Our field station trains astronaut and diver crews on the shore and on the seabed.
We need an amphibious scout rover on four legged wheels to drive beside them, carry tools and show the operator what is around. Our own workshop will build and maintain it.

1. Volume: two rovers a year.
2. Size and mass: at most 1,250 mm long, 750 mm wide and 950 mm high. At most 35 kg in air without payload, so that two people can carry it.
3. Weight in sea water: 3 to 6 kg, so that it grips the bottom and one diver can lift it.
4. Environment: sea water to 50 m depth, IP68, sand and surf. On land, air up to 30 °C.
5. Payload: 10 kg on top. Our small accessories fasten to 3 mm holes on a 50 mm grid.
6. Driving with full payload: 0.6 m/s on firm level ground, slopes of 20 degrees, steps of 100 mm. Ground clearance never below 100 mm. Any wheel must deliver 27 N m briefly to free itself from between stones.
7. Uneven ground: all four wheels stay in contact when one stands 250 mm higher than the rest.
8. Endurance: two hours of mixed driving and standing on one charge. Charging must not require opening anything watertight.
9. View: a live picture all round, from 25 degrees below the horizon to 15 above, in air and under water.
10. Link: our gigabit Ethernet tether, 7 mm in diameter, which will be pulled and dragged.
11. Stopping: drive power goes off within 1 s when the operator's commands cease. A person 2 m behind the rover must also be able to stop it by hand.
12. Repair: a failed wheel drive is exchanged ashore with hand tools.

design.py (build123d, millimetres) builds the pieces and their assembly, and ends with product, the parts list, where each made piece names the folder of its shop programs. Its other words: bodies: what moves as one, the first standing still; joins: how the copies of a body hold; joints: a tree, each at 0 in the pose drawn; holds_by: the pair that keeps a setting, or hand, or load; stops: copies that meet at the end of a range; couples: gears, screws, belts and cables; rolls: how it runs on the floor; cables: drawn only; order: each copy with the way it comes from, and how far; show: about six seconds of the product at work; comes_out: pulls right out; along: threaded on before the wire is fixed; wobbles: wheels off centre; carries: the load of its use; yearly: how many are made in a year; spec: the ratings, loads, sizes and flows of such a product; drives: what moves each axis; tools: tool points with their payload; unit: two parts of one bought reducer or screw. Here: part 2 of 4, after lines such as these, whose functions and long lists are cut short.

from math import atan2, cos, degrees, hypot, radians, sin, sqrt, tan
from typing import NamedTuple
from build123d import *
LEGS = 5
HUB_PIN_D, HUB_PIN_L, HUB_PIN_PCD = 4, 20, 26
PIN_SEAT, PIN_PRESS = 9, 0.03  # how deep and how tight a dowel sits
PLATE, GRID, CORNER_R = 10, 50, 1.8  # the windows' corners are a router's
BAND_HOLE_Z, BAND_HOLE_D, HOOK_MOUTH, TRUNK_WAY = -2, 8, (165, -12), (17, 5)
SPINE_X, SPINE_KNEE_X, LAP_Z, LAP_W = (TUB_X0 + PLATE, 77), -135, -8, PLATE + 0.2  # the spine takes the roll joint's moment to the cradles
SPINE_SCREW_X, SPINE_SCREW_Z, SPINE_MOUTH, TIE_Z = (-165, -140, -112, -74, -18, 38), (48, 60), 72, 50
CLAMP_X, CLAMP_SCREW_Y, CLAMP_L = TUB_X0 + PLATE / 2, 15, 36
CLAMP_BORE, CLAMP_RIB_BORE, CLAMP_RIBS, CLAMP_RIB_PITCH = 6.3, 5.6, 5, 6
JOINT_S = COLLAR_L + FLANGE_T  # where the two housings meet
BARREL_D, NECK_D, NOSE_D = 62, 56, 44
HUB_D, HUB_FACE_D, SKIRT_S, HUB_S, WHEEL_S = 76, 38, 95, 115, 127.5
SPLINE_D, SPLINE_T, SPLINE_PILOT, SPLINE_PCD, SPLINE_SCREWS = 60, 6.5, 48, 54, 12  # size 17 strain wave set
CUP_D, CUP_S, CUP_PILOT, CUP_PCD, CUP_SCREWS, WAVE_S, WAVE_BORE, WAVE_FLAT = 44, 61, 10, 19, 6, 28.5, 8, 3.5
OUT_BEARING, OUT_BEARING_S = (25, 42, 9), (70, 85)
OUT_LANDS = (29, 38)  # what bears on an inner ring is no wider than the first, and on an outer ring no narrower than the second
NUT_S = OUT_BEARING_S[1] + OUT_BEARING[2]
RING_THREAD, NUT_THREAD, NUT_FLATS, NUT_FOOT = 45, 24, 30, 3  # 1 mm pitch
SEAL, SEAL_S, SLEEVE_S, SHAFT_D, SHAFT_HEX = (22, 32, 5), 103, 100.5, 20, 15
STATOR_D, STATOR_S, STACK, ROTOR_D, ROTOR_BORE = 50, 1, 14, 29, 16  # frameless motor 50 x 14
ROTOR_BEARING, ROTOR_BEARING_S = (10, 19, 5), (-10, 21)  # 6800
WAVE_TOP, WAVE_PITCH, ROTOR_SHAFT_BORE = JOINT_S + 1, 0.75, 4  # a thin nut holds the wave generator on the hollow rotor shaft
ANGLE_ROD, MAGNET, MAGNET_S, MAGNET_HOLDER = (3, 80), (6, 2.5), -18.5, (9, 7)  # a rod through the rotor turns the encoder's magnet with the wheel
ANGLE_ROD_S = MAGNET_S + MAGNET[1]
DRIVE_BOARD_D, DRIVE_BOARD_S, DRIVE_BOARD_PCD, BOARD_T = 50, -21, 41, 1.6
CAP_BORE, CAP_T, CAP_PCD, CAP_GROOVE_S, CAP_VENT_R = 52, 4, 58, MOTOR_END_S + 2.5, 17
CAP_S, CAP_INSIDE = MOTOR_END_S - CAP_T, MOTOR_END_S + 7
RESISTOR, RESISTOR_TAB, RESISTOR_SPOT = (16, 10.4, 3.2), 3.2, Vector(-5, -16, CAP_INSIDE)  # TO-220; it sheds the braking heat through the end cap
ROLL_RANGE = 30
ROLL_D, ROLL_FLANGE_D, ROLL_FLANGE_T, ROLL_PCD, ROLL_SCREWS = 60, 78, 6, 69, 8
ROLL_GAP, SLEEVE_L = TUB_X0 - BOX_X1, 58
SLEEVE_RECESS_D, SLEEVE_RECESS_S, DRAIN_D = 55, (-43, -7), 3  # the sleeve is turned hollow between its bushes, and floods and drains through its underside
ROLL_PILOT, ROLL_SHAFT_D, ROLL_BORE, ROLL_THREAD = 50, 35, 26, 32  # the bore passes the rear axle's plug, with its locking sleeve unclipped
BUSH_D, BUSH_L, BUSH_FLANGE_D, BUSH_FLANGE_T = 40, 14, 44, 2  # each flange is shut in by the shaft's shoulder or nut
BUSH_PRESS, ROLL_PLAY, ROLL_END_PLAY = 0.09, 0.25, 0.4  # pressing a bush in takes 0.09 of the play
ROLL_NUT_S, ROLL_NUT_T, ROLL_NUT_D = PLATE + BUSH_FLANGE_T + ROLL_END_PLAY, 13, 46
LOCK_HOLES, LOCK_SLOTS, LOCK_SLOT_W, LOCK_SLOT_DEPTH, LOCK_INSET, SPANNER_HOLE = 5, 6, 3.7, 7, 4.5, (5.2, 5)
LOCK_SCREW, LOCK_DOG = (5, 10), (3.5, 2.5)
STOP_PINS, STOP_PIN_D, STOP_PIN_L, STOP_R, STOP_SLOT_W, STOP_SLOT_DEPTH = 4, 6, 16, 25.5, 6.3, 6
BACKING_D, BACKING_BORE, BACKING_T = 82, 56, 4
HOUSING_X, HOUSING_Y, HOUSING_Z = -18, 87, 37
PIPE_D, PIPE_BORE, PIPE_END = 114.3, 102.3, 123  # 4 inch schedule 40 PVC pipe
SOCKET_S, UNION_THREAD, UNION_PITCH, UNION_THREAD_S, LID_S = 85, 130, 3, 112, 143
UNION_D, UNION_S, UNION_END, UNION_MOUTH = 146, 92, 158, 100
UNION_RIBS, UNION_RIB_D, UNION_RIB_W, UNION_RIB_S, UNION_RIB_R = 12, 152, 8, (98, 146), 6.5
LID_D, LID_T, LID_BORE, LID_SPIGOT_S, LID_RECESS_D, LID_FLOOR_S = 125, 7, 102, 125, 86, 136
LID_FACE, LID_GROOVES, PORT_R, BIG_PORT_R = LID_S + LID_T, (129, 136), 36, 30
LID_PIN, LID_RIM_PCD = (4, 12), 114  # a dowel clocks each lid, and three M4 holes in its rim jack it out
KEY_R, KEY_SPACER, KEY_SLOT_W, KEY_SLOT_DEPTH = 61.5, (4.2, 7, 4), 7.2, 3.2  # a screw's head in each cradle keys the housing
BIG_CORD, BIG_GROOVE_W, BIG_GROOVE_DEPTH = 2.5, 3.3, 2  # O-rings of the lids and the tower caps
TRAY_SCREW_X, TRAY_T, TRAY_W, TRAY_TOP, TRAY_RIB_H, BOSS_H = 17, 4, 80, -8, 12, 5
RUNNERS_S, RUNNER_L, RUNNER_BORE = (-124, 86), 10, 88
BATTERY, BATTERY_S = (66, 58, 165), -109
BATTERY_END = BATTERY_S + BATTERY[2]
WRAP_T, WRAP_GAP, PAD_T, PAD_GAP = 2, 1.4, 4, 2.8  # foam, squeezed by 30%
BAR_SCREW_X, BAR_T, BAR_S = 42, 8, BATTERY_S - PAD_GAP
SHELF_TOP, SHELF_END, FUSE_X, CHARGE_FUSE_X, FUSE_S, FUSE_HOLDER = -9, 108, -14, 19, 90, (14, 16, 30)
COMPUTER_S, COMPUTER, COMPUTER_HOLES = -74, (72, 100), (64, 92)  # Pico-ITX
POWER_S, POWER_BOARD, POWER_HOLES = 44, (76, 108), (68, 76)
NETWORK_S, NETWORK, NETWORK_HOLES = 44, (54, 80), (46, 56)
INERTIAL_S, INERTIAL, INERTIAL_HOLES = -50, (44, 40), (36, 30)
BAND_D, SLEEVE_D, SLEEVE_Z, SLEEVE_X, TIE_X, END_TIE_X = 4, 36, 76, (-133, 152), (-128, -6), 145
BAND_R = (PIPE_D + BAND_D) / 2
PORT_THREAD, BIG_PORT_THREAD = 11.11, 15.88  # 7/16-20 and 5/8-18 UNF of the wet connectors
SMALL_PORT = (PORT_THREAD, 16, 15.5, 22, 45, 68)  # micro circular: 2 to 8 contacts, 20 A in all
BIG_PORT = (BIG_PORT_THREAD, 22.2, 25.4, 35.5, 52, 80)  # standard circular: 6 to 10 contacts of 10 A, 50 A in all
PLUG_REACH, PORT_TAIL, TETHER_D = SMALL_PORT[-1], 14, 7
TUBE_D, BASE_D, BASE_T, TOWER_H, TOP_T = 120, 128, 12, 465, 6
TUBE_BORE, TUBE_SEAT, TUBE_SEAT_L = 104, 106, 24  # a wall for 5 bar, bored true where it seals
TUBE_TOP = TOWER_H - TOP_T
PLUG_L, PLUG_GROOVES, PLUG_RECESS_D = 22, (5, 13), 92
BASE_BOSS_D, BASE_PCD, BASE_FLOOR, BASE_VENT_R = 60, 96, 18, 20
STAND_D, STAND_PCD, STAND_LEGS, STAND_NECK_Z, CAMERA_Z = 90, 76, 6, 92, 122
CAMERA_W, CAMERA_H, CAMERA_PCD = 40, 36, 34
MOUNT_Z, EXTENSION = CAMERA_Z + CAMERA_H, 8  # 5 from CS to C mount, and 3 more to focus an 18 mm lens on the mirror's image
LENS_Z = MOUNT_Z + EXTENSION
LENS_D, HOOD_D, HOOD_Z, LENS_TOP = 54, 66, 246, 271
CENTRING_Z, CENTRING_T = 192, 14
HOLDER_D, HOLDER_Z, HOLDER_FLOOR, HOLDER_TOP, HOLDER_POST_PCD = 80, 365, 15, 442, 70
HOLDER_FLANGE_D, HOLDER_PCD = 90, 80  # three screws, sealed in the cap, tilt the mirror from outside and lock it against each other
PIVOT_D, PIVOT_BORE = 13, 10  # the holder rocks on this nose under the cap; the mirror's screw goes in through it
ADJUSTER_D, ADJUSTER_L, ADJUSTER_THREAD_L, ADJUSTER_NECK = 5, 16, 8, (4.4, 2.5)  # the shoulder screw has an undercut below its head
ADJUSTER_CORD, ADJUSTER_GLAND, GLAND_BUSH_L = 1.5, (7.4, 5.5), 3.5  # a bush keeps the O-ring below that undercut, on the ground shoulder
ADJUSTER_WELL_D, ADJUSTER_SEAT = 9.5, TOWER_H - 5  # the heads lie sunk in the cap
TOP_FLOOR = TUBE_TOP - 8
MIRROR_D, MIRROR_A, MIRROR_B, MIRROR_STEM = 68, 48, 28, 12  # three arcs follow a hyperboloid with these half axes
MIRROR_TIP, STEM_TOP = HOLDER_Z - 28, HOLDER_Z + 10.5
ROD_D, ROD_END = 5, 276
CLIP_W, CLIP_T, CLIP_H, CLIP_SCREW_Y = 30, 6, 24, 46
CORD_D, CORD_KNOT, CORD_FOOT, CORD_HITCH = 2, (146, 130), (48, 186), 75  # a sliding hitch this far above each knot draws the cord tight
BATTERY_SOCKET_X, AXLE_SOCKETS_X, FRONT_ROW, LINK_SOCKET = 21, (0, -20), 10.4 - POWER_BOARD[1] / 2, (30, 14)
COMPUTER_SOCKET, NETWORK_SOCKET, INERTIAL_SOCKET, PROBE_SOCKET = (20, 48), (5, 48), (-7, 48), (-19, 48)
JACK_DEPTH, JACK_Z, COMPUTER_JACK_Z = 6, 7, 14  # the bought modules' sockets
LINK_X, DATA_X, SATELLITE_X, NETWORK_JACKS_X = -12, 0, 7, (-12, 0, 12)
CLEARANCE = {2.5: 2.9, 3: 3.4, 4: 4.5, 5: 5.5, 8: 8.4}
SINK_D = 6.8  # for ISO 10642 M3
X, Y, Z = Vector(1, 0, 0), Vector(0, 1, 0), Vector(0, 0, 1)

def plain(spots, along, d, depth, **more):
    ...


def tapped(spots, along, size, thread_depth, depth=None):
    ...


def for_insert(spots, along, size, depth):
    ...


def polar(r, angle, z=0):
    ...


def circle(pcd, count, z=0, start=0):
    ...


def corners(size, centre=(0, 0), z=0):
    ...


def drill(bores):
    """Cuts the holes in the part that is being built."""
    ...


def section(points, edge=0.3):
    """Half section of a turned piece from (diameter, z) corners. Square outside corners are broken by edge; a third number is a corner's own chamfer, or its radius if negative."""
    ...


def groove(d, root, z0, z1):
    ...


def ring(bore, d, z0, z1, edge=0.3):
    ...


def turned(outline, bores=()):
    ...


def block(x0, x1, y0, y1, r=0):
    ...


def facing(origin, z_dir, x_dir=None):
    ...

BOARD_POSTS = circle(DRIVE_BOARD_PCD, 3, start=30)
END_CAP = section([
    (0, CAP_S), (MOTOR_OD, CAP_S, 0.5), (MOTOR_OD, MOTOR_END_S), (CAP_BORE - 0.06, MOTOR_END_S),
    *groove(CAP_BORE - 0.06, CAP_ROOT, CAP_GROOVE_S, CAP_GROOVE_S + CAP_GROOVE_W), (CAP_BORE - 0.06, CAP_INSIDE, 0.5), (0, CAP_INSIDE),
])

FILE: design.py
END_CAP_BORES = [
    *plain(circle(CAP_PCD, 6, CAP_S, 30), Z, CLEARANCE[2.5], CAP_T + 0.5),
    *tapped([(0, 0, CAP_S)], Z, PORT_THREAD, CAP_INSIDE - CAP_S + 3),
    *tapped([(0, CAP_VENT_R, CAP_S)], Z, 6, CAP_INSIDE - CAP_S + 2),
    *tapped([RESISTOR_SPOT], -Z, 3, 6),
]


def make_end_cap():
    return turned(END_CAP, END_CAP_BORES)


def make_brake_resistor():
    length, width, height = RESISTOR
    with BuildPart() as part:
        extrude(block(-RESISTOR_TAB, length - RESISTOR_TAB, -width / 2, width / 2), height)
        drill(plain([(0, 0, height)], -Z, 3.2, height + 0.5))
    return part.part


ROTOR_SHAFT_START, ROTOR_SHAFT_END, WAVE_RELIEF = ROTOR_BEARING_S[0] - 0.5, WAVE_TOP + 5, (WAVE_TOP - 2.5, WAVE_TOP - 0.5)
ROTOR_TOP = STATOR_S + STACK + 1
ROTOR_SHAFT = section([
    (ROTOR_SHAFT_BORE, ROTOR_SHAFT_START, 0), (ROTOR_BEARING[0] + 0.01, ROTOR_SHAFT_START),
    (ROTOR_BEARING[0] + 0.01, ROTOR_BEARING_S[0] + 5), (12.5, ROTOR_BEARING_S[0] + 5), (12.5, STATOR_S - 2), (ROTOR_BORE - 0.04, STATOR_S - 2),
    (ROTOR_BORE - 0.04, ROTOR_TOP), (19, ROTOR_TOP), (19, ROTOR_TOP + 2), (12.5, ROTOR_TOP + 2), (12.5, ROTOR_BEARING_S[1]),
    (ROTOR_BEARING[0] + 0.01, ROTOR_BEARING_S[1]), (ROTOR_BEARING[0] + 0.01, WAVE_S), (WAVE_BORE - 0.02, WAVE_S),
    *groove(WAVE_BORE - 0.02, WAVE_BORE - 1.1, *WAVE_RELIEF), (WAVE_BORE - 0.02, ROTOR_SHAFT_END, 0.5), (ROTOR_SHAFT_BORE, ROTOR_SHAFT_END, 0),
])


def make_rotor_shaft():
    with BuildPart() as part:
        revolve(ROTOR_SHAFT, Axis.Z)
        extrude(Plane.XY.offset(WAVE_S) * block(WAVE_FLAT - 0.02, WAVE_BORE, -WAVE_BORE, WAVE_BORE), ROTOR_SHAFT_END - WAVE_S, mode=Mode.SUBTRACT)
    return part.part


MAGNET_SEAT, ANGLE_ROD_SEAT, MAGNET_HOLDER_TOP = MAGNET[0] + 0.05, ANGLE_ROD[0] + 0.05, MAGNET_S + MAGNET_HOLDER[1]
MAGNET_CUP = section([
    (MAGNET_SEAT, MAGNET_S, 0), (MAGNET_HOLDER[0], MAGNET_S), (MAGNET_HOLDER[0], MAGNET_HOLDER_TOP), (ANGLE_ROD_SEAT, MAGNET_HOLDER_TOP, 0), (ANGLE_ROD_SEAT, ANGLE_ROD_S, 0), (MAGNET_SEAT, ANGLE_ROD_S),
])  # the magnet's back stops on the rod's end


def make_magnet_holder():
    return turned(MAGNET_CUP)


SHAFT_END = WHEEL_S - 0.5
OUTPUT_SHAFT = section([
    (0, CUP_S - 3), (CUP_PILOT - 0.02, CUP_S - 3), (CUP_PILOT - 0.02, CUP_S), (28, CUP_S), (28, OUT_BEARING_S[0]), (OUT_BEARING[0] + 0.01, OUT_BEARING_S[0]),
    (OUT_BEARING[0] + 0.01, NUT_S - 1), (NUT_THREAD - 1.5, NUT_S - 1), (NUT_THREAD - 1.5, NUT_S + 1), (NUT_THREAD, NUT_S + 1, 0), (NUT_THREAD, SLEEVE_S, 0.6),
    (SHAFT_D - 0.04, SLEEVE_S), (SHAFT_D - 0.04, HUB_S), (17, HUB_S), (17, SHAFT_END, 0.8), (0, SHAFT_END),
])
OUTPUT_SHAFT_BORES = [
    *tapped([(0, 0, SHAFT_END)], -Z, 8, 14), *tapped(circle(CUP_PCD, CUP_SCREWS, CUP_S), Z, 5, 8.3),
    *plain([(0, 0, CUP_S - 3)], Z, ANGLE_ROD[0] - PIN_PRESS, ANGLE_ROD_S + ANGLE_ROD[1] - (CUP_S - 3) + 0.5, reamed=True),
]


def hexagon(across_flats):
    with BuildSketch() as shape:
        RegularPolygon(across_flats / 2, 6, major_radius=False)
    return shape.sketch


def make_output_shaft():
    with BuildPart() as part:
        revolve(OUTPUT_SHAFT, Axis.Z)
        with BuildSketch(Plane.XY.offset(HUB_S)):
            Circle(SHAFT_D)
            add(hexagon(SHAFT_HEX - 0.04), mode=Mode.SUBTRACT)
        extrude(amount=WHEEL_S - HUB_S, mode=Mode.SUBTRACT)
        drill(OUTPUT_SHAFT_BORES)
    return part.part


SPACER_S = OUT_BEARING_S[0] + OUT_BEARING[2]
INNER_SPACER, OUTER_SPACER = (OUT_BEARING[0] + 0.1, OUT_LANDS[0]), (OUT_LANDS[1], OUT_BEARING[1] - 0.1)  # bore and outside
RING_S, RING_BORE = CUP_S + 1.5, 32
CLAMP_RING = section([
    (RING_BORE, RING_S), (RING_THREAD, RING_S, 0.6), (RING_THREAD, OUT_BEARING_S[0] - 2.5, 0.6), (OUT_BEARING[1] - 0.4, OUT_BEARING_S[0] - 2.5), (OUT_BEARING[1] - 0.4, OUT_BEARING_S[0]),
    (OUT_LANDS[1], OUT_BEARING_S[0]), (OUT_LANDS[1], OUT_BEARING_S[0] - 1), (RING_BORE, OUT_BEARING_S[0] - 1),
])
CLAMP_RING_BORES = plain(circle(OUT_LANDS[1], 4, RING_S), Z, 3, 3)  # for a pin spanner
SHAFT_NUT = section([(NUT_THREAD, NUT_S, 0), (OUT_LANDS[0], NUT_S), (OUT_LANDS[0], NUT_S + 1), (32, NUT_S + 1), (32, NUT_S + 6), (NUT_THREAD, NUT_S + 6, 0)])


def make_inner_spacer():
    return turned(ring(*INNER_SPACER, SPACER_S, OUT_BEARING_S[1]))


def make_outer_spacer():
    return turned(ring(*OUTER_SPACER, SPACER_S, OUT_BEARING_S[1]))


def make_clamp_ring():
    return turned(CLAMP_RING, CLAMP_RING_BORES)


def make_shaft_nut():
    with BuildPart() as part:
        revolve(SHAFT_NUT, Axis.Z)
        with BuildSketch(Plane.XY.offset(NUT_S + NUT_FOOT)):
            with GridLocations(2 * NUT_FLATS, 0, 2, 1):
                Rectangle(NUT_FLATS, NUT_FLATS)
        extrude(amount=NUT_FLATS, mode=Mode.SUBTRACT)
    return part.part


WHEEL_HUB = section([
    (HUB_D - 4, SKIRT_S), (HUB_D, SKIRT_S), (HUB_D, HUB_S - 4, -8), (HUB_FACE_D, WHEEL_S), (SHAFT_HEX, WHEEL_S, 0), (SHAFT_HEX, HUB_S, 0),
    (NOSE_D + 2, HUB_S), (NOSE_D + 2, HUB_S - 6), (HUB_D - 4, HUB_S - 6),
])  # its skirt guards the seals from grit
WHEEL_HUB_BORES = plain(circle(HUB_PIN_PCD, LEGS, WHEEL_S, 180 / LEGS), -Z, HUB_PIN_D - PIN_PRESS, PIN_SEAT + 0.5, reamed=True)


def make_wheel_hub():
    with BuildPart() as part:
        revolve(WHEEL_HUB, Axis.Z)
        extrude(Plane.XY.offset(HUB_S) * hexagon(SHAFT_HEX + 0.02), WHEEL_S - HUB_S, mode=Mode.SUBTRACT)
        drill(WHEEL_HUB_BORES)
    return part.part


DRIVE_BOARD_HOLES = [Vector(p.X, -p.Y) for p in BOARD_POSTS]  # the board's top faces the end cap
LEAD_NOTCH = (7, 19)  # width, and its bottom's distance from the middle


def make_drive_board():
    with BuildPart() as part:
        with BuildSketch():
            Circle(DRIVE_BOARD_D / 2)
            add(block(-LEAD_NOTCH[0] / 2, LEAD_NOTCH[0] / 2, -LEAD_NOTCH[1], -DRIVE_BOARD_D, 1), mode=Mode.SUBTRACT)
            with Locations(DRIVE_BOARD_HOLES):
                Circle(2.7 / 2, mode=Mode.SUBTRACT)
        extrude(amount=BOARD_T)
    return part.part


def make_circular_spline():
    foot = JOINT_S - SPLINE_T
    outline = section([(CUP_D + 0.4, foot), (SPLINE_D, foot), (SPLINE_D, JOINT_S), (SPLINE_PILOT, JOINT_S), (SPLINE_PILOT, JOINT_S + 2.5), (CUP_D + 0.4, JOINT_S + 2.5)])
    return turned(outline, plain(circle(SPLINE_PCD, SPLINE_SCREWS, foot), Z, CLEARANCE[3], SPLINE_T + 0.5))


def make_flexspline():
    foot = JOINT_S - SPLINE_T
    outline = section([(CUP_D - 1.2, foot), (CUP_D, foot), (CUP_D, CUP_S - 2.4), (27, CUP_S - 2.4), (27, CUP_S, 0.3), (CUP_PILOT, CUP_S, 0.3), (CUP_PILOT, CUP_S - 3), (CUP_D - 1.2, CUP_S - 3)], 0)
    return turned(outline, plain(circle(CUP_PCD, CUP_SCREWS, CUP_S), -Z, CLEARANCE[5], 3.5))


def make_wave_generator():  # ordered with a flat in its bore
    top = WAVE_TOP
    with BuildPart() as part:
        revolve(section([(0, WAVE_S), (18, WAVE_S), (18, top - 7), (CUP_D - 1.4, top - 7), (CUP_D - 1.4, top), (0, top)]), Axis.Z)
        with BuildSketch(Plane.XY.offset(WAVE_S)):
            Circle(WAVE_BORE / 2)
            add(block(WAVE_FLAT, WAVE_BORE, -WAVE_BORE, WAVE_BORE), mode=Mode.SUBTRACT)
        extrude(amount=top - WAVE_S, mode=Mode.SUBTRACT)
        revolve(ring(WAVE_BORE / 2, WAVE_BORE + 0.5, WAVE_S, WAVE_S + 0.25, 0), Axis.Z, mode=Mode.SUBTRACT)
    return part.part


def make_stator():
    top, bore = STATOR_S + STACK, ROTOR_D + 1
    return turned(section([(bore + 2, STATOR_S - 4), (STATOR_D - 4, STATOR_S - 4, 1), (STATOR_D - 4, STATOR_S), (STATOR_D, STATOR_S), (STATOR_D, top), (STATOR_D - 4, top), (STATOR_D - 4, top + 4, 1), (bore + 2, top + 4), (bore + 2, top), (bore, top), (bore, STATOR_S), (bore + 2, STATOR_S)]))


def make_rotor():
    return turned(ring(ROTOR_BORE, ROTOR_D, STATOR_S - 1, ROTOR_TOP))


def make_bearing_ring(size, outer):
    bore, d, width = size
    land = bore + 0.32 * (d - bore) + 0.2 * outer
    track = [(land, width), (land, 0.7 * width), (land - 1, 0.5 * width), (land, 0.3 * width), (land, 0)]
    seat = d if outer else bore
    return turned(section([(seat, 0, 0.3), (seat, width, 0.3), *track], 0))


def make_lip_seal():
    bore, d, width = SEAL
    return turned(section([(bore + 1, 0), (d, 0, 0.4), (d, width), (d - 2.4, width), (d - 2.4, 1.5), (bore + 2.6, 1.5), (bore + 2.6, width - 0.6), (bore + 0.6, width - 0.6), (bore - 0.4, width - 1.6), (bore + 1, 2)], 0))


# ---- Roll joint. z runs forward from the tub's rear face.
ROLL_SLEEVE = section([
    (BUSH_D, PLATE, 0.5), (ROLL_PILOT, PLATE, 0.5), (ROLL_PILOT, 0), (ROLL_FLANGE_D, 0), (ROLL_FLANGE_D, -ROLL_FLANGE_T),
    (ROLL_D, -ROLL_FLANGE_T), (ROLL_D, -SLEEVE_L), (BUSH_D, -SLEEVE_L, 0.5), *groove(BUSH_D, SLEEVE_RECESS_D, *SLEEVE_RECESS_S),
])
ROLL_SLEEVE_BORES = plain(circle(ROLL_PCD, ROLL_SCREWS, 0, 180 / ROLL_SCREWS), -Z, CLEARANCE[4], ROLL_FLANGE_T + 0.5)
DRAIN_BORES = plain([(0, -ROLL_D / 2, sum(SLEEVE_RECESS_S) / 2)], Y, DRAIN_D, (ROLL_D - SLEEVE_RECESS_D) / 2 + 0.5)
BOSS_S = -SLEEVE_L - BUSH_FLANGE_T
ROLL_END = ROLL_NUT_S + ROLL_NUT_T
ROLL_SHAFT = section([
    (ROLL_PILOT - 8, -ROLL_GAP - PLATE, 1), (ROLL_PILOT, -ROLL_GAP - PLATE, 0.5), (ROLL_PILOT, -ROLL_GAP), (ROLL_FLANGE_D, -ROLL_GAP), (ROLL_FLANGE_D, ROLL_FLANGE_T - ROLL_GAP),
    (ROLL_D, ROLL_FLANGE_T - ROLL_GAP), (ROLL_D, BOSS_S), (ROLL_SHAFT_D - ROLL_PLAY, BOSS_S), (ROLL_SHAFT_D - ROLL_PLAY, ROLL_NUT_S, 0.5),
    (ROLL_THREAD - 2.2, ROLL_NUT_S), (ROLL_THREAD - 2.2, ROLL_NUT_S + 3), (ROLL_THREAD, ROLL_NUT_S + 3, 0), (ROLL_THREAD, ROLL_END, 0.9),
    (ROLL_BORE, ROLL_END, 1), (ROLL_BORE, BOSS_S - 8, 1), (ROLL_PILOT - 8, BOSS_S - 8),
])
ROLL_SHAFT_BORES = [
    *plain(circle(ROLL_PCD, ROLL_SCREWS, -ROLL_GAP, 180 / ROLL_SCREWS), Z, CLEARANCE[4], ROLL_FLANGE_T + 0.5),
    *plain(circle(2 * STOP_R, STOP_PINS, BOSS_S), -Z, STOP_PIN_D - PIN_PRESS, PIN_SEAT + 0.5, reamed=True),
]
ROLL_BUSH = section([(ROLL_SHAFT_D, -BUSH_L), (BUSH_D + BUSH_PRESS, -BUSH_L, 0.5), (BUSH_D + BUSH_PRESS, 0), (BUSH_FLANGE_D, 0), (BUSH_FLANGE_D, BUSH_FLANGE_T), (ROLL_SHAFT_D, BUSH_FLANGE_T, 0.5)])
ROLL_NUT = section([(ROLL_THREAD, ROLL_NUT_S, 0), (ROLL_NUT_D, ROLL_NUT_S), (ROLL_NUT_D, ROLL_END, 0.5), (ROLL_THREAD, ROLL_END, 0)])
LOCK_S = ROLL_END - LOCK_INSET
LOCK_BORES = [b for p in circle(ROLL_NUT_D, LOCK_HOLES) for b in tapped([p + Z * LOCK_S], -p.normalized(), LOCK_SCREW[0], (ROLL_NUT_D - ROLL_THREAD) / 2 + 3)]
SPANNER_BORES = [b for p in circle(ROLL_NUT_D, LOCK_HOLES, start=180 / LOCK_HOLES) for b in plain([p + Z * LOCK_S], -p.normalized(), *SPANNER_HOLE)]  # as deep as the drill's point goes
BACKING_BORES = tapped(circle(ROLL_PCD, ROLL_SCREWS, BACKING_T, 180 / ROLL_SCREWS), -Z, 4, BACKING_T + 1.5)


def stop_slots():
    """Each pin meets the end of its slot at the end of the roll."""
    sweep_angle = 2 * (ROLL_RANGE - degrees((STOP_SLOT_W - STOP_PIN_D) / 2 / STOP_R))
    with BuildSketch() as shape:
        for middle in range(0, 360, 360 // STOP_PINS):
            with BuildLine(mode=Mode.PRIVATE) as track:
                CenterArc((0, 0), STOP_R, middle - sweep_angle / 2, sweep_angle)
            SlotArc(track.edge(), STOP_SLOT_W)
    return shape.sketch


def make_roll_sleeve():
    with BuildPart() as part:
        revolve(ROLL_SLEEVE, Axis.Z)
        extrude(Plane.XY.offset(-SLEEVE_L) * stop_slots(), STOP_SLOT_DEPTH, dir=Z, mode=Mode.SUBTRACT)
        drill(ROLL_SLEEVE_BORES + DRAIN_BORES)
    return part.part


def lock_slots():
    with BuildSketch(Plane.XY.offset(ROLL_END)) as shape:
        with PolarLocations((ROLL_BORE + ROLL_THREAD) / 4, LOCK_SLOTS):
            SlotCenterToCenter(ROLL_THREAD - ROLL_BORE, LOCK_SLOT_W)
    return shape.sketch


def make_roll_shaft():
    with BuildPart() as part:
        revolve(ROLL_SHAFT, Axis.Z)
        extrude(lock_slots(), LOCK_SLOT_DEPTH, dir=-Z, mode=Mode.SUBTRACT)
        drill(ROLL_SHAFT_BORES)
    return part.part


def make_roll_bush():
    return turned(ROLL_BUSH)


def make_roll_nut():
    with BuildPart() as part:
        revolve(ROLL_NUT, Axis.Z)
        drill(LOCK_BORES)
        with Locations(*[facing(b.at, -b.along) for b in SPANNER_BORES]):
            Hole(SPANNER_HOLE[0] / 2, SPANNER_HOLE[1])
    return part.part


def make_lock_screw():
    (d, length), (dog, dog_l) = LOCK_SCREW, LOCK_DOG
    with BuildPart() as part:
        revolve(section([(0, -length), (dog, -length), (dog, dog_l - length), (d, dog_l - length, 0.4), (d, 0, 0.4), (0, 0)]), Axis.Z)
        extrude(hexagon(d / 2), -3, mode=Mode.SUBTRACT)
    return part.part


def make_backing_ring():
    return turned(ring(BACKING_BORE, BACKING_D, 0, BACKING_T, 0), BACKING_BORES)


# ---- Pressure housings. z runs along a housing from its middle; y is up.
PIPE = ring(PIPE_BORE, PIPE_D, -PIPE_END, PIPE_END, 0)
THREADED_END = section([
    (PIPE_D + 0.1, SOCKET_S, 1), (UNION_THREAD, SOCKET_S, 2), *groove(UNION_THREAD, UNION_THREAD - 4.5, UNION_THREAD_S - 6, UNION_THREAD_S), (UNION_THREAD, LID_S, 2),
    (LID_BORE, LID_S, 1.5), (LID_BORE, PIPE_END), (PIPE_D + 0.1, PIPE_END),
])
UNION_NUT = section([
    (UNION_THREAD + 1, UNION_S), (UNION_D, UNION_S, 1), (UNION_D, UNION_RIB_S[0]), (UNION_RIB_D, UNION_RIB_S[0] + 3), (UNION_RIB_D, UNION_RIB_S[1] - 3), (UNION_D, UNION_RIB_S[1]),
    (UNION_D, UNION_END, -7), (UNION_MOUTH, UNION_END, 1), (UNION_MOUTH, LID_FACE), (UNION_THREAD + 1, LID_FACE), (UNION_THREAD + 1, LID_FACE - 6),
    (UNION_THREAD, LID_FACE - 6, 0), (UNION_THREAD, UNION_THREAD_S, 0), (UNION_THREAD + 1, UNION_THREAD_S),
])
LID = section([
    (0, LID_FLOOR_S), (LID_RECESS_D, LID_FLOOR_S), (LID_RECESS_D, LID_SPIGOT_S, 0.5), (LID_BORE - 0.15, LID_SPIGOT_S, 1),
    *[p for s in LID_GROOVES for p in groove(LID_BORE - 0.15, LID_BORE - 2 * BIG_GROOVE_DEPTH, s, s + BIG_GROOVE_W)],
    (LID_BORE - 0.15, LID_S), (LID_D, LID_S), (LID_D, LID_FACE, 0.5), (0, LID_FACE),
])
LID_PLATE = LID_FACE - LID_FLOOR_S


def shell(use):
    return BIG_PORT if use in ("link", "rear axle", "front axle") else SMALL_PORT


def lid_ports(angles):
    return {use: polar(BIG_PORT_R if shell(use) == BIG_PORT else PORT_R, angle, LID_FACE) for use, angle in angles.items()}


# Large and small ports take turns in one ring with its middle free, so that each sleeve can be gripped from inside and outside
COMPUTER_PORTS = lid_ports({use: 30 + 60 * k for k, use in enumerate(("link", "tether", "rear axle", "aerials", "front axle", "camera"))})
BATTERY_PORTS = lid_ports({"main switch": 45, "link": 135, "relief": 215, "stop": 270, "charge": 325})
TRAY_SPOTS = [Vector(s * TRAY_SCREW_X, 0, LID_FLOOR_S) for s in (-1, 1)]
LID_PIN_AT = polar(LID_RIM_PCD / 2, 270, LID_S - LID_PIN[1] / 2)
RIM_BORES = [*tapped(circle(LID_RIM_PCD, 3, LID_FACE, 90), -Z, 4, LID_T + 1.5, LID_T + 2), *plain([polar(LID_RIM_PCD / 2, 270, LID_FACE)], -Z, LID_PIN[0] + 0.2, LID_T + 0.5)]
THREADED_END_BORES = plain([polar(LID_RIM_PCD / 2, 270, LID_S)], -Z, LID_PIN[0] - PIN_PRESS, LID_PIN[1] / 2 + 0.5, reamed=True)


def front_lid_bores(ports):
    threads = [b for use, p in ports.items() for b in tapped([p], -Z, shell(use)[0], LID_PLATE + 3)]
    return [*threads, *RIM_BORES, *tapped(TRAY_SPOTS, Z, 4, 9.2)]


COMPUTER_LID_BORES, BATTERY_LID_BORES = front_lid_bores(COMPUTER_PORTS), front_lid_bores(BATTERY_PORTS)
REAR_LID_BORES = [*tapped([(0, 0, LID_FACE)], -Z, 6, LID_PLATE + 2), *RIM_BORES]


def make_housing_pipe():
    return turned(PIPE)


def key_slot():
    with BuildSketch(Plane.XY.offset(SOCKET_S)) as shape:
        with Locations((0, -KEY_R)):
            SlotCenterToCenter(PLATE, KEY_SLOT_W, rotation=90)
    return shape.sketch


def make_threaded_end():
    with BuildPart() as part:
        revolve(THREADED_END, Axis.Z)
        extrude(key_slot(), KEY_SLOT_DEPTH, dir=Z, mode=Mode.SUBTRACT)
        drill(THREADED_END_BORES)
    return part.part


def union_flute():
    """What is milled away between two ribs."""
    with BuildSketch() as shape:
        Polygon((0, 0), polar(UNION_D, 0), polar(UNION_D, 360 / UNION_RIBS), align=None)
        Circle(UNION_D / 2 + 0.1, mode=Mode.SUBTRACT)
        with PolarLocations(0, UNION_RIBS):
            Rectangle(3 * UNION_D, UNION_RIB_W - 2, mode=Mode.SUBTRACT)
        fillet(shape.vertices().sort_by_distance((0, 0, 0))[:2], UNION_RIB_R)
    return shape.sketch

def make_union_nut():
    with BuildPart() as part:
        revolve(UNION_NUT, Axis.Z)
        with BuildSketch(Plane.XY.offset(UNION_RIB_S[0])):
            with PolarLocations(0, UNION_RIBS):
                add(union_flute())
        extrude(amount=UNION_RIB_S[1] - UNION_RIB_S[0], mode=Mode.SUBTRACT)
    return part.part


def make_computer_lid():
    return turned(LID, COMPUTER_LID_BORES)


def make_battery_lid():
    return turned(LID, BATTERY_LID_BORES)


def make_rear_lid():
    return turned(LID, REAR_LID_BORES)


TRAY_FOOT_S, TRAY_FOOT_D = LID_FLOOR_S - TRAY_T, LID_RECESS_D - 0.8


def tray_foot(ports):
    """A tray hangs on the lid that carries its connectors, and comes out with it, all leads plugged in."""
    with BuildSketch(Plane.XY.offset(TRAY_FOOT_S)) as shape:
        Circle(TRAY_FOOT_D / 2)
        for p in ports.values():
            with Locations(Rot(0, 0, degrees(atan2(p.Y, p.X))) * Pos(hypot(p.X, p.Y) + PLATE / 2, 0)):
                SlotCenterToCenter(PLATE, 13, mode=Mode.SUBTRACT)
        with Locations([(p.X, p.Y) for p in TRAY_SPOTS]):
            Circle(CLEARANCE[4] / 2, mode=Mode.SUBTRACT)
    return shape.sketch


def on_tray(size, s, y):
    return [Vector(p.X, y, p.Y) for p in corners(size, (0, s))]


TRAY_UNDER = TRAY_TOP - TRAY_T
TOP_POSTS = on_tray(COMPUTER_HOLES, COMPUTER_S, TRAY_TOP + BOSS_H) + on_tray(POWER_HOLES, POWER_S, TRAY_TOP + BOSS_H)
UNDER_POSTS = on_tray(NETWORK_HOLES, NETWORK_S, TRAY_UNDER - BOSS_H) + on_tray(INERTIAL_HOLES, INERTIAL_S, TRAY_UNDER - BOSS_H)
TRAY_R = LID_BORE / 2 - 1
TRAY_SLOT_S = -19  # the leads pass the deck here
TRAY_HATCH, TRAY_HATCH_S = (26, 18), 117  # and here, those of the front axle and the tether
TRAY_NOSE_S = 2 - LID_FLOOR_S
PROBE_AT, BATTERY_PROBE_AT = Vector(0, -35, TRAY_NOSE_S + 7), Vector(0, -40, BATTERY_END + 6)


def runner(s):
    """A half ring under the deck. It rides in the pipe's bore, and so keeps the tray's nose in line with its seat."""
    with BuildPart() as part:
        revolve(section([(RUNNER_BORE, s), (RUNNER_BORE + 4, s), (2 * TRAY_R, s + RUNNER_L / 2), (2 * TRAY_R, s + RUNNER_L), (RUNNER_BORE, s + RUNNER_L)], 0), Axis.Z)
        extrude(Plane.XY.offset(s) * block(-PIPE_D, PIPE_D, TRAY_UNDER - TRAY_T, PIPE_D), RUNNER_L, mode=Mode.SUBTRACT)
    return part.part


def make_computer_tray():
    with BuildPart() as part:
        extrude(tray_foot(COMPUTER_PORTS), TRAY_T)
        revolve(section([(40, TRAY_NOSE_S), (TRAY_FOOT_D - 10, TRAY_NOSE_S), (TRAY_FOOT_D, PROBE_AT.Z - 2), (TRAY_FOOT_D, PROBE_AT.Z), (40, PROBE_AT.Z)], 0), Axis.Z)  # finds the rear lid's recess
        extrude(Plane.XY.offset(PROBE_AT.Z) * block(-TRAY_W / 2, TRAY_W / 2, TRAY_UNDER, TRAY_TOP), TRAY_FOOT_S - PROBE_AT.Z)
        with BuildSketch(Plane.XY.offset(RUNNERS_S[0])):
            with Locations([(s * (TRAY_W - TRAY_T) / 2, TRAY_UNDER - TRAY_RIB_H / 2) for s in (-1, 1)]):
                Rectangle(TRAY_T, TRAY_RIB_H)
        extrude(amount=RUNNERS_S[1] + RUNNER_L - RUNNERS_S[0])
        for s in RUNNERS_S:
            add(runner(s))
        for posts, way in ((TOP_POSTS, -Y), (UNDER_POSTS, Y)):
            with Locations([facing(p, way) for p in posts]):
                Cylinder(4, BOSS_H, align=(Align.CENTER, Align.CENTER, Align.MIN))
        with Locations((0, TRAY_TOP, TRAY_SLOT_S)):
            Box(56, 4 * TRAY_T, 12, mode=Mode.SUBTRACT)
        with Locations((0, TRAY_TOP, TRAY_HATCH_S)):
            Box(TRAY_HATCH[0], 4 * TRAY_T, TRAY_HATCH[1], mode=Mode.SUBTRACT)
        drill(for_insert(TOP_POSTS, -Y, 3, 6) + for_insert(UNDER_POSTS, Y, 3, 6))
    return part.part


BAR_SPOTS = [Vector(s * BAR_SCREW_X, 0, BAR_S) for s in (-1, 1)]
FUSE_TAB = FUSE_HOLDER[0] / 2 + 5
FUSE_SPOTS = [Vector(x, SHELF_TOP, FUSE_S) for x in (FUSE_X + FUSE_TAB, CHARGE_FUSE_X - FUSE_TAB)]
PLUG_W = 16  # the battery's socket


def battery_section(grown=0):
    w, h = BATTERY[0] / 2 + grown, BATTERY[1] / 2 + grown
    return block(-w, w, -h, h, 5 + grown)


def make_battery_tray():
    w, h = BATTERY[0] / 2, BATTERY[1] / 2
    with BuildPart() as part:
        extrude(tray_foot(BATTERY_PORTS), TRAY_T)
        with BuildSketch(Plane.XY.offset(BAR_S)):
            with GridLocations(2 * w, 0, 2, 1):
                Rectangle(12, 30)
        extrude(amount=TRAY_FOOT_S - BAR_S)
        with BuildSketch(Plane.XY.offset(BAR_S)):
            with GridLocations(0, 2 * h + 6, 1, 2):
                Rectangle(30, 6)
        extrude(amount=BATTERY_END - BAR_S)
        for s, length in ((BAR_S, 12), (BATTERY_END - 2, 8)):
            with BuildSketch(Plane.XY.offset(s)):
                Circle(TRAY_R)
                add(block(6 - w, w - 6, SHELF_TOP, h - 10), mode=Mode.SUBTRACT)
            extrude(amount=length)
        extrude(Plane.XY.offset(BATTERY_END) * block(-w, w, SHELF_TOP - 6, SHELF_TOP), SHELF_END - BATTERY_END)
        extrude(Plane.XY.offset(BAR_S) * battery_section(WRAP_GAP), BATTERY_END - BAR_S, mode=Mode.SUBTRACT)
        drill(for_insert(BAR_SPOTS, Z, 4, 10) + for_insert(FUSE_SPOTS, -Y, 3, 6.5))
    return part.part


def make_battery_bar():
    with BuildPart() as part:
        with BuildSketch():
            SlotCenterToCenter(2 * BAR_SCREW_X, 14)
            with GridLocations(2 * BAR_SCREW_X, 0, 2, 1):
                Circle(CLEARANCE[4] / 2, mode=Mode.SUBTRACT)
        extrude(amount=BAR_T)
    return part.part


def make_battery():
    with BuildPart() as part:
        extrude(battery_section(), BATTERY[2])
        extrude(Plane.XY.offset(BATTERY[2]) * jack(PLUG_W), -JACK_DEPTH, mode=Mode.SUBTRACT)
    return part.part


def make_battery_wrap():
    with BuildPart() as part:
        extrude(battery_section(WRAP_T), BATTERY[2] - 2)
        extrude(battery_section(), BATTERY[2], mode=Mode.SUBTRACT)
    return part.part


def make_battery_pad():
    with BuildPart() as part:
        extrude(block(-25, 25, -7, 7), PAD_T)
    return part.part


def make_fuse_holder():
    w, h, length = FUSE_HOLDER
    with BuildPart() as part:
        extrude(block(-w / 2, w / 2, -length / 2, length / 2, 2), h)
        extrude(Plane.XY.offset(h) * block(-4, 4, -9, 9, 2), 10)  # the fuse's cap
        extrude(block(0, FUSE_TAB + 4, -5, 5, 2), BOARD_T)
        drill(plain([(FUSE_TAB, 0, BOARD_T)], -Z, CLEARANCE[3], BOARD_T + 0.5))
    return part.part


def circuit_board(size, holes):
    with BuildSketch() as shape:
        RectangleRounded(*size, 3)
        with GridLocations(*holes, 2, 2):
            Circle(1.6, mode=Mode.SUBTRACT)
    return shape.sketch


def make_power_board():
    with BuildPart() as part:
        extrude(circuit_board(POWER_BOARD, POWER_HOLES), BOARD_T)
        with Locations([(x, FRONT_ROW - 5.82) for socket in AXLE_SOCKETS_X for x in (socket - 2.35, socket + 2.35)]):
            Hole(1.5)  # pegs of the Micro-Fit sockets
    return part.part


def jack(width):
    """A socket's mouth, with the keyway for its plug's latch."""
    with BuildSketch() as shape:
        Rectangle(width, 0.6 * width)
        with Locations((0, 0.3 * width)):
            Rectangle(0.4 * width, 0.3 * width)
    return shape.sketch


def make_module(size, holes, height, jacks, jack_w, jack_z=JACK_Z, fins=0):
    """A bought board with its case, or heat sink and fan. jacks: the x of each socket, and the end that it is in."""
    with BuildPart() as part:
        extrude(circuit_board(size, holes), BOARD_T)
        with Locations((0, 0, BOARD_T)):
            Box(holes[0] - 9, size[1] - 4, height, align=(Align.CENTER, Align.CENTER, Align.MIN))
        if fins:
            with Locations((0, 0, BOARD_T + height)):
                with GridLocations(6, 0, fins, 1):
                    Box(4, size[1], height / 2, mode=Mode.SUBTRACT)
            with BuildSketch(Plane.XY.offset(BOARD_T + height)):  # the fan's frame
                RectangleRounded(40, 40, 4)
                Circle(19, mode=Mode.SUBTRACT)
                Circle(11)
            extrude(amount=10)
        for x, end in jacks:
            extrude(facing((x, end * (size[1] / 2 - 2), jack_z), end * Y, -end * X) * jack(jack_w), -JACK_DEPTH, mode=Mode.SUBTRACT)
    return part.part


def make_computer():
    return make_module(COMPUTER, COMPUTER_HOLES, 24, [(x, -1) for x in (LINK_X, DATA_X, COMPUTER_SOCKET[0])], 10, COMPUTER_JACK_Z, fins=8)


def make_network_switch():
    return make_module(NETWORK, NETWORK_HOLES, 16, [*[(x, 1) for x in NETWORK_JACKS_X], (LINK_X, -1), (NETWORK_SOCKET[0], -1)], 10)


def make_inertial_unit():
    return make_module(INERTIAL, INERTIAL_HOLES, 10, [(x, 1) for x in (INERTIAL_SOCKET[0], DATA_X, SATELLITE_X)], 6)


def make_housing_band():
    """A loop of shock cord: through the cradle's hole, twice over the pipe, and under the cradle's hook."""
    r, drop, spread, bend = BAND_R - 0.2, BAND_HOLE_Z - HOUSING_Z + 2, (PLATE + BAND_D) / 2, 2.5
    z = lambda y: spread + (BAND_D / 2 + 0.1 - spread) * (y - drop) / (r - drop)
    with BuildPart() as part:
        for s in (-1, 1):
            with BuildLine(mode=Mode.PRIVATE) as strand:
                FilletPolyline((-r, drop, 0), (-r, drop, s * spread), (-r, 0, s * z(0)), radius=bend)
                ThreePointArc((-r, 0, s * z(0)), (0, r, s * z(r)), (r, 0, s * z(0)))
                FilletPolyline((r, 0, s * z(0)), (r, drop, s * spread), (r, drop, 0), radius=bend)
            sweep(cord_section(strand.wire(), BAND_D), strand.wire())
    return part.part


def cord_section(path, d):
    return Face(Wire.make_circle(d / 2, Plane(origin=path @ 0, z_dir=path % 0)))


def make_cable_tie(through_spine):
    """Round the sleeve, and through a hole in the spine where that lies under it."""
    r, drop, strap = SLEEVE_D / 2, TIE_Z - SLEEVE_Z + 1, 1.2
    with BuildPart() as part:
        with BuildSketch():
            add(block(-3, 3, r, r + 5))
            add(block(-strap / 2, strap / 2, r, r + 16))
            for grown, mode in ((strap, Mode.ADD), (0, Mode.SUBTRACT)):
                touch, foot = polar(r + grown, -40), Vector(LAP_W / 2 + grown / 2, drop - grown)
                Circle(r + grown, mode=mode)
                if through_spine:
                    Polygon((-touch.X, touch.Y), (-foot.X, foot.Y), foot, touch, align=None, mode=mode)
        extrude(amount=1.8, both=True)
    return part.part


def make_tether_clamp():
    """One of two like halves, whose ribs bite into the tether's jacket."""
    ribs = [(k - (CLAMP_RIBS - 1) / 2) * CLAMP_RIB_PITCH for k in range(CLAMP_RIBS)]
    wall = [(TETHER_D + 2, -CLAMP_L / 2), (CLAMP_BORE, 2 - CLAMP_L / 2), *[p for s in ribs for p in ((CLAMP_BORE, s - 1.2), (CLAMP_RIB_BORE, s - 0.6), (CLAMP_RIB_BORE, s + 0.6), (CLAMP_BORE, s + 1.2))]]
    way = turned(section([(0, -CLAMP_L / 2), *wall, (CLAMP_BORE, CLAMP_L / 2 - 2), (TETHER_D + 2, CLAMP_L / 2), (0, CLAMP_L / 2)], 0))
    with BuildPart() as part:
        extrude(block(-CLAMP_L / 2, CLAMP_L / 2, -CLAMP_SCREW_Y - 7, CLAMP_SCREW_Y + 7, 10), PLATE)
        fillet(part.edges().group_by(Axis.Z)[-1], 2)
        add(way.rotate(Axis.Y, 90), mode=Mode.SUBTRACT)
        drill(plain([(0, s * CLAMP_SCREW_Y, PLATE) for s in (-1, 1)], -Z, CLEARANCE[3], PLATE + 0.5, sink=SINK_D))
    return part.part


# ---- Camera tower. z runs up from the pedestal's top.
PLUG_D, PLUG_ROOT = TUBE_SEAT - 0.3, TUBE_SEAT - 2 * BIG_GROOVE_DEPTH
TUBE = section([
    (TUBE_SEAT, BASE_T, 1), (TUBE_D, BASE_T), (TUBE_D, TUBE_TOP), (TUBE_SEAT, TUBE_TOP, 1),
    (TUBE_SEAT, TUBE_TOP - TUBE_SEAT_L), (TUBE_BORE, TUBE_TOP - TUBE_SEAT_L - 2), (TUBE_BORE, BASE_T + TUBE_SEAT_L + 2), (TUBE_SEAT, BASE_T + TUBE_SEAT_L),
], 0)
BASE_GROOVES = [BASE_T + z for z in PLUG_GROOVES]
TOP_GROOVES = [TUBE_TOP - z - BIG_GROOVE_W for z in reversed(PLUG_GROOVES)]
TOWER_BASE = section([
    (0, -PLATE), (BASE_BOSS_D, -PLATE, 1), (BASE_BOSS_D, 0), (BASE_D, 0), (BASE_D, BASE_T, 1.5), (PLUG_D, BASE_T),
    *[p for z in BASE_GROOVES for p in groove(PLUG_D, PLUG_ROOT, z, z + BIG_GROOVE_W)], (PLUG_D, BASE_T + PLUG_L, 1),
    (PLUG_RECESS_D, BASE_T + PLUG_L, 0.5), (PLUG_RECESS_D, BASE_FLOOR), (0, BASE_FLOOR),
])
STAND_SPOTS = circle(STAND_PCD, 3, BASE_FLOOR, 30)
TOWER_BASE_BORES = [
    *tapped(circle(BASE_PCD, 6), Z, 4, 11.2),
    *tapped([(0, 0, -PLATE)], Z, PORT_THREAD, 15, PLATE + BASE_FLOOR + 1),
    *tapped([(BASE_VENT_R, 0, -PLATE)], Z, 6, 12, PLATE + BASE_FLOOR + 1),
    *tapped(STAND_SPOTS, -Z, 4, 9.2),
]
TOWER_CAP = section([
    (0, TOP_FLOOR), (PLUG_RECESS_D, TOP_FLOOR), (PLUG_RECESS_D, TUBE_TOP - PLUG_L, 0.5), (PLUG_D, TUBE_TOP - PLUG_L, 1),
    *[p for z in TOP_GROOVES for p in groove(PLUG_D, PLUG_ROOT, z, z + BIG_GROOVE_W)], (PLUG_D, TUBE_TOP), (TUBE_D, TUBE_TOP), (TUBE_D, TOWER_H, 1), (0, TOWER_H),
])
CLIP_SPOTS = [Vector(s * 10, s * CLIP_SCREW_Y, TOWER_H) for s in (-1, 1)]
ADJUSTER_SPOTS = circle(HOLDER_PCD, 3)
TOWER_CAP_BORES = [*plain([p + Z * TOWER_H for p in ADJUSTER_SPOTS], -Z, ADJUSTER_D + 0.1, TOWER_H - TOP_FLOOR + 0.5), *tapped(CLIP_SPOTS, -Z, 3, 7)]


def make_camera_tube():
    return turned(TUBE)


def make_tower_base():
    return turned(TOWER_BASE, TOWER_BASE_BORES)


ADJUSTER_POCKETS = {"head": (ADJUSTER_WELL_D, ADJUSTER_SEAT), "O-ring gland": (ADJUSTER_GLAND[0], ADJUSTER_SEAT - ADJUSTER_GLAND[1])}


def adjuster_pockets(d):
    with BuildSketch(Plane.XY.offset(TOWER_H)) as shape:
        with Locations(ADJUSTER_SPOTS):
            Circle(d / 2)
    return shape.sketch


def make_tower_cap():
    with BuildPart() as part:
        revolve(TOWER_CAP, Axis.Z)
        for d, floor in ADJUSTER_POCKETS.values():
            extrude(adjuster_pockets(d), TOWER_H - floor, dir=-Z, mode=Mode.SUBTRACT)
        drill(TOWER_CAP_BORES)
    return part.part


def make_camera_stand():
    foot, neck = BASE_FLOOR + TRAY_T, CAMERA_W / 2 + 3
    with BuildPart() as part:
        revolve(ring(STAND_D - 28, STAND_D, BASE_FLOOR, foot, 0), Axis.Z)
        revolve(section([(2 * neck - 4, STAND_NECK_Z), (2 * neck + 4, STAND_NECK_Z), (2 * neck, STAND_NECK_Z + 12), (2 * neck, CAMERA_Z), (20, CAMERA_Z), (20, CAMERA_Z - TRAY_T), (2 * neck - 4, CAMERA_Z - TRAY_T)], 0), Axis.Z)
        for k in range(STAND_LEGS):
            with BuildSketch(Plane.XZ.rotated((0, 0, 360 * k / STAND_LEGS))):
                Polygon((STAND_D / 2 - 9, foot - 1), (STAND_D / 2 - 1, foot - 1), (neck + 1, STAND_NECK_Z + 2), (neck - 2, STAND_NECK_Z + 2), (neck - 2, STAND_NECK_Z - 14), align=None)
            extrude(amount=4, both=True)
        drill(plain([p + Z * TRAY_T for p in STAND_SPOTS], -Z, CLEARANCE[4], TRAY_T + 0.5) + plain(circle(CAMERA_PCD, 4, CAMERA_Z, 45), -Z, CLEARANCE[3], TRAY_T + 0.5))
    return part.part


def make_camera():
    with BuildPart() as part:
        extrude(Plane.XY.offset(CAMERA_Z) * block(-CAMERA_W / 2, CAMERA_W / 2, -CAMERA_W / 2, CAMERA_W / 2, 6), CAMERA_H)
        revolve(section([(0, MOUNT_Z - 6), (25.4, MOUNT_Z - 6), (25.4, MOUNT_Z), (0, MOUNT_Z)], 0), Axis.Z, mode=Mode.SUBTRACT)  # CS mount
        extrude(Plane.XY.offset(CAMERA_Z) * jack(12), JACK_DEPTH, mode=Mode.SUBTRACT)
        drill(tapped(circle(CAMERA_PCD, 4, CAMERA_Z, 45), Z, 3, 6))
    return part.part


def make_extension_tube():
    return turned(section([(21, MOUNT_Z - 4), (25.4, MOUNT_Z - 4), (25.4, MOUNT_Z), (32, MOUNT_Z), (32, LENS_Z), (25.4, LENS_Z, 0), (25.4, LENS_Z - 5), (21, LENS_Z - 5)]))


def make_lens():
    return turned(section([
        (0, LENS_Z - 4), (25.4, LENS_Z - 4), (25.4, LENS_Z), (44, LENS_Z), (44, LENS_Z + 8), (50, LENS_Z + 11), (50, CENTRING_Z - 2), (LENS_D, CENTRING_Z - 2), (LENS_D, CENTRING_Z + CENTRING_T),
        (LENS_D + 2, CENTRING_Z + CENTRING_T), (LENS_D + 2, HOOD_Z - 8), (HOOD_D, HOOD_Z), *groove(HOOD_D, HOOD_D - 1.5, LENS_TOP - 12, LENS_TOP - 10), (HOOD_D, LENS_TOP),
        (HOOD_D - 6, LENS_TOP), (HOOD_D - 12, LENS_TOP - 6), (0, LENS_TOP - 4),
    ]))


CENTRING_MID = CENTRING_Z + CENTRING_T / 2
RING_SCREW_AT = Vector(LENS_D / 2 + 6, 0, CENTRING_MID)


def make_centring_ring():
    with BuildPart() as part:
        with BuildSketch(Plane.XY.offset(CENTRING_Z)):
            Circle(TUBE_BORE / 2 - 0.75)
            Circle(TUBE_BORE / 2 - 5, mode=Mode.SUBTRACT)
            for turn in (45, 135):
                Rectangle(TUBE_BORE - 6, 6, rotation=turn)
            Circle(LENS_D / 2 + 6)
            Circle(LENS_D / 2 + 0.15, mode=Mode.SUBTRACT)
        extrude(amount=CENTRING_T)
        drill(for_insert([RING_SCREW_AT], -X, 3, 7) + plain([(TUBE_BORE / 2, 0, CENTRING_MID)], -X, 6, 7))
    return part.part


def make_mirror_holder():
    floor, top = HOLDER_Z + HOLDER_FLOOR, HOLDER_TOP - TRAY_T
    with BuildPart() as part:
        revolve(section([
            (MIRROR_STEM + 0.3, HOLDER_Z, 0.5), (HOLDER_D, HOLDER_Z), (HOLDER_D, HOLDER_Z + TRAY_T), (44, floor), (44, top), (HOLDER_FLANGE_D, top), (HOLDER_FLANGE_D, HOLDER_TOP),
            (44, HOLDER_TOP), (PIVOT_D, TOP_FLOOR), (PIVOT_BORE, TOP_FLOOR), (PIVOT_BORE, TOP_FLOOR - TRAY_T), (38, top), (38, floor),
            (CLEARANCE[4], floor), (CLEARANCE[4], floor - TRAY_T), (MIRROR_STEM + 0.3, floor - TRAY_T),
        ], 0), Axis.Z)
        with BuildSketch(Plane.XY.offset(HOLDER_Z + 1)):
            with PolarLocations(HOLDER_POST_PCD / 2, 6):
                Circle(3.5)
        extrude(amount=top - HOLDER_Z)
        with BuildSketch(Plane.XY.offset(top)):
            with Locations(ADJUSTER_SPOTS):
                Circle(4.8)
        extrude(amount=-8)
        drill(for_insert([p + Z * HOLDER_TOP for p in ADJUSTER_SPOTS], -Z, 4, 8.5))
    return part.part


def mirror_section():
    rise = lambda r: MIRROR_A * sqrt(1 + (r / MIRROR_B) ** 2)
    curve = [(r, MIRROR_TIP + rise(r) - rise(6)) for r in (6, 9, 12, 16, 20, 27, MIRROR_D / 2)]
    stem = MIRROR_STEM / 2
    with BuildSketch(Plane.XZ) as shape:
        with BuildLine():
            for k in (0, 2, 4):
                ThreePointArc(curve[k : k + 3])
            Polyline(curve[-1], (MIRROR_D / 2, HOLDER_Z), (stem, HOLDER_Z), (stem, STEM_TOP - 0.5), (stem - 0.5, STEM_TOP), (0, STEM_TOP), (0, MIRROR_TIP), curve[0])
        make_face()
    return shape.sketch.face()


MIRROR_BORES = tapped([(0, 0, MIRROR_TIP)], Z, 4, 9.5) + tapped([(0, 0, STEM_TOP)], -Z, 4, 9.5)
MIRROR_ROD = section([(0, ROD_END), (ROD_D, ROD_END, 0.5), (ROD_D, MIRROR_TIP - 6), (14, MIRROR_TIP - 2), (14, MIRROR_TIP), (2.9, MIRROR_TIP), (2.9, MIRROR_TIP + 1.5), (4, MIRROR_TIP + 1.5, 0), (4, MIRROR_TIP + 8, 0.5), (0, MIRROR_TIP + 8)])


def make_mirror():
    return turned(mirror_section(), MIRROR_BORES)


def make_mirror_rod():
    return turned(MIRROR_ROD)


def make_adjuster_screw():
    tip = -ADJUSTER_L - ADJUSTER_THREAD_L
    with BuildPart() as part:
        revolve(section([(0, tip), (4, tip, 0.5), (4, -ADJUSTER_L), (ADJUSTER_D, -ADJUSTER_L), *groove(ADJUSTER_D, ADJUSTER_NECK[0], -ADJUSTER_NECK[1], 0)[:3], (9, 0, 0), (9, 4, 0.5), (0, 4)]), Axis.Z)
        extrude(Plane.XY.offset(4) * hexagon(2.5), -2, mode=Mode.SUBTRACT)
    return part.part


GLAND_BUSH_BORE = ADJUSTER_D + 0.1
GLAND_BUSH = section([(GLAND_BUSH_BORE, 0, 0), (ADJUSTER_GLAND[0] - 0.1, 0), (ADJUSTER_GLAND[0] - 0.1, GLAND_BUSH_L - 0.1), (GLAND_BUSH_BORE, GLAND_BUSH_L - 0.1, 0)], 0.2)


def make_gland_bush():
    return turned(GLAND_BUSH)


CLIP_END = TUBE_D / 2 + 1
CORD_TURN = Vector(0, CLIP_END, TOWER_H + CLIP_T + 2)


def cord_path():
    """The cord's run from knot to knot, over the clip."""
    with BuildLine() as path:
        FilletPolyline((0, -CORD_KNOT[0], CORD_KNOT[1]), (0, -CLIP_END - 2, CORD_TURN.Z), (0, -14, TOWER_H + CLIP_H), (0, 14, TOWER_H + CLIP_H), (0, CLIP_END + 2, CORD_TURN.Z), (0, CORD_KNOT[0], CORD_KNOT[1]), radius=6)
    return path.wire()


def make_top_clip():
    with BuildPart() as part:
        with BuildSketch(Plane.XY.offset(TOWER_H)):
            RectangleRounded(CLIP_W, 2 * CLIP_END, 2)
            Circle(25)
        extrude(amount=CLIP_T)
        with BuildSketch(Plane.YZ):
            Polygon((-CLIP_END, TOWER_H), (CLIP_END, TOWER_H), (CLIP_END, CORD_TURN.Z + 0.5), (14, TOWER_H + CLIP_H), (-14, TOWER_H + CLIP_H), (-CLIP_END, CORD_TURN.Z + 0.5), align=None)
        extrude(amount=5, both=True)
        with BuildSketch(Plane.XZ) as ears:
            add(block(-18, 18, TOWER_H, TOWER_H + CLIP_H - 3))
            fillet(ears.vertices().group_by(Axis.Y)[-1], 9)
        extrude(amount=4, both=True)
        with BuildSketch(Plane.YZ):
            with BuildLine():
                FilletPolyline((-CLIP_END - 2, TOWER_H - 10), (-CLIP_END - 1, CORD_TURN.Z - 1), (-14, TOWER_H + CLIP_H - 1), (14, TOWER_H + CLIP_H - 1), (CLIP_END + 1, CORD_TURN.Z - 1), (CLIP_END + 2, TOWER_H - 10), radius=5)
                Polyline((CLIP_END + 2, TOWER_H - 10), (TUBE_D, TOWER_H + 50), (-TUBE_D, TOWER_H + 50), (-CLIP_END - 2, TOWER_H - 10))
            make_face()
        extrude(amount=1.3, both=True, mode=Mode.SUBTRACT)  # the cord's groove
        drill(plain([p + Z * CLIP_T for p in CLIP_SPOTS], -Z, CLEARANCE[3], CLIP_T + 0.5))
    return part.part


def make_tower_cord():
    with BuildPart() as part:
        sweep(cord_section(cord_path(), CORD_D), cord_path())
        for foot in corners((2 * CORD_FOOT[0], 2 * CORD_FOOT[1])):
            knot = Vector(0, CORD_KNOT[0] * foot.Y / CORD_FOOT[1], CORD_KNOT[1])
            with BuildLine(mode=Mode.PRIVATE) as leg:
                FilletPolyline(knot, foot + Z * 1.5, foot - Z * (PLATE + 2), radius=4)
            sweep(cord_section(leg.wire(), CORD_D), leg.wire())
            with Locations(foot - Z * (PLATE + 2.4)):
                Sphere(2.8)
        with Locations([(0, s * CORD_KNOT[0], CORD_KNOT[1]) for s in (-1, 1)]):
            Sphere(3.5)
        with Locations([cord_path() @ (s / cord_path().length) for s in (CORD_HITCH, cord_path().length - CORD_HITCH)]):
            Sphere(3)
    return part.part


# ---- Bought parts
SCREWS = {
    "Frame screw": ("ISO10642", 3, 20), "Collar screw": ("ISO4762", 4, 16), "Flange screw": ("ISO4762", 3, 10), "Drive screw": ("ISO4762", 3, 20),
    "Spline screw": ("ISO4762", 3, 12), "Cup screw": ("ISO4762", 5, 10), "Shield screw": ("ISO4762", 2.5, 10), "Cap screw": ("ISO4762", 2.5, 10),
    "Board screw": ("ISO4762", 2.5, 16), "Resistor screw": ("ISO4762", 3, 8), "Wheel screw": ("ISO7380", 8, 30), "Foot screw": ("ISO7380", 3, 20),
    "Roll screw": ("ISO4762", 4, 20), "Tray screw": ("ISO4762", 4, 12), "Module screw": ("ISO4762", 3, 6), "Base screw": ("ISO4762", 4, 20),
    "Stand screw": ("ISO4762", 4, 12), "Camera screw": ("ISO4762", 3, 8), "Clip screw": ("ISO7380", 3, 12),
    "Ring screw": ("ISO4026", 3, 6), "Mirror screw": ("ISO4762", 4, 12), "Clamp screw": ("ISO10642", 3, 30),
    "Bar screw": ("ISO4762", 4, 16), "Key screw": ("ISO4762", 4, 12), "Trim screw": ("ISO10642", 3, 35),
}
INSERTS = {"Module insert": (3, 5), "Bar insert": (4, 8), "Ring insert": (3, 5), "Adjuster insert": (4, 6), "Fuse insert": (3, 5)}
CAP_HEADS = {2.5: (4.5, 2), 3: (5.5, 2.5), 4: (7, 3), 5: (8.5, 4)}  # across, key
BUTTON_HEADS = {3: (5.7, 2), 8: (14, 5)}
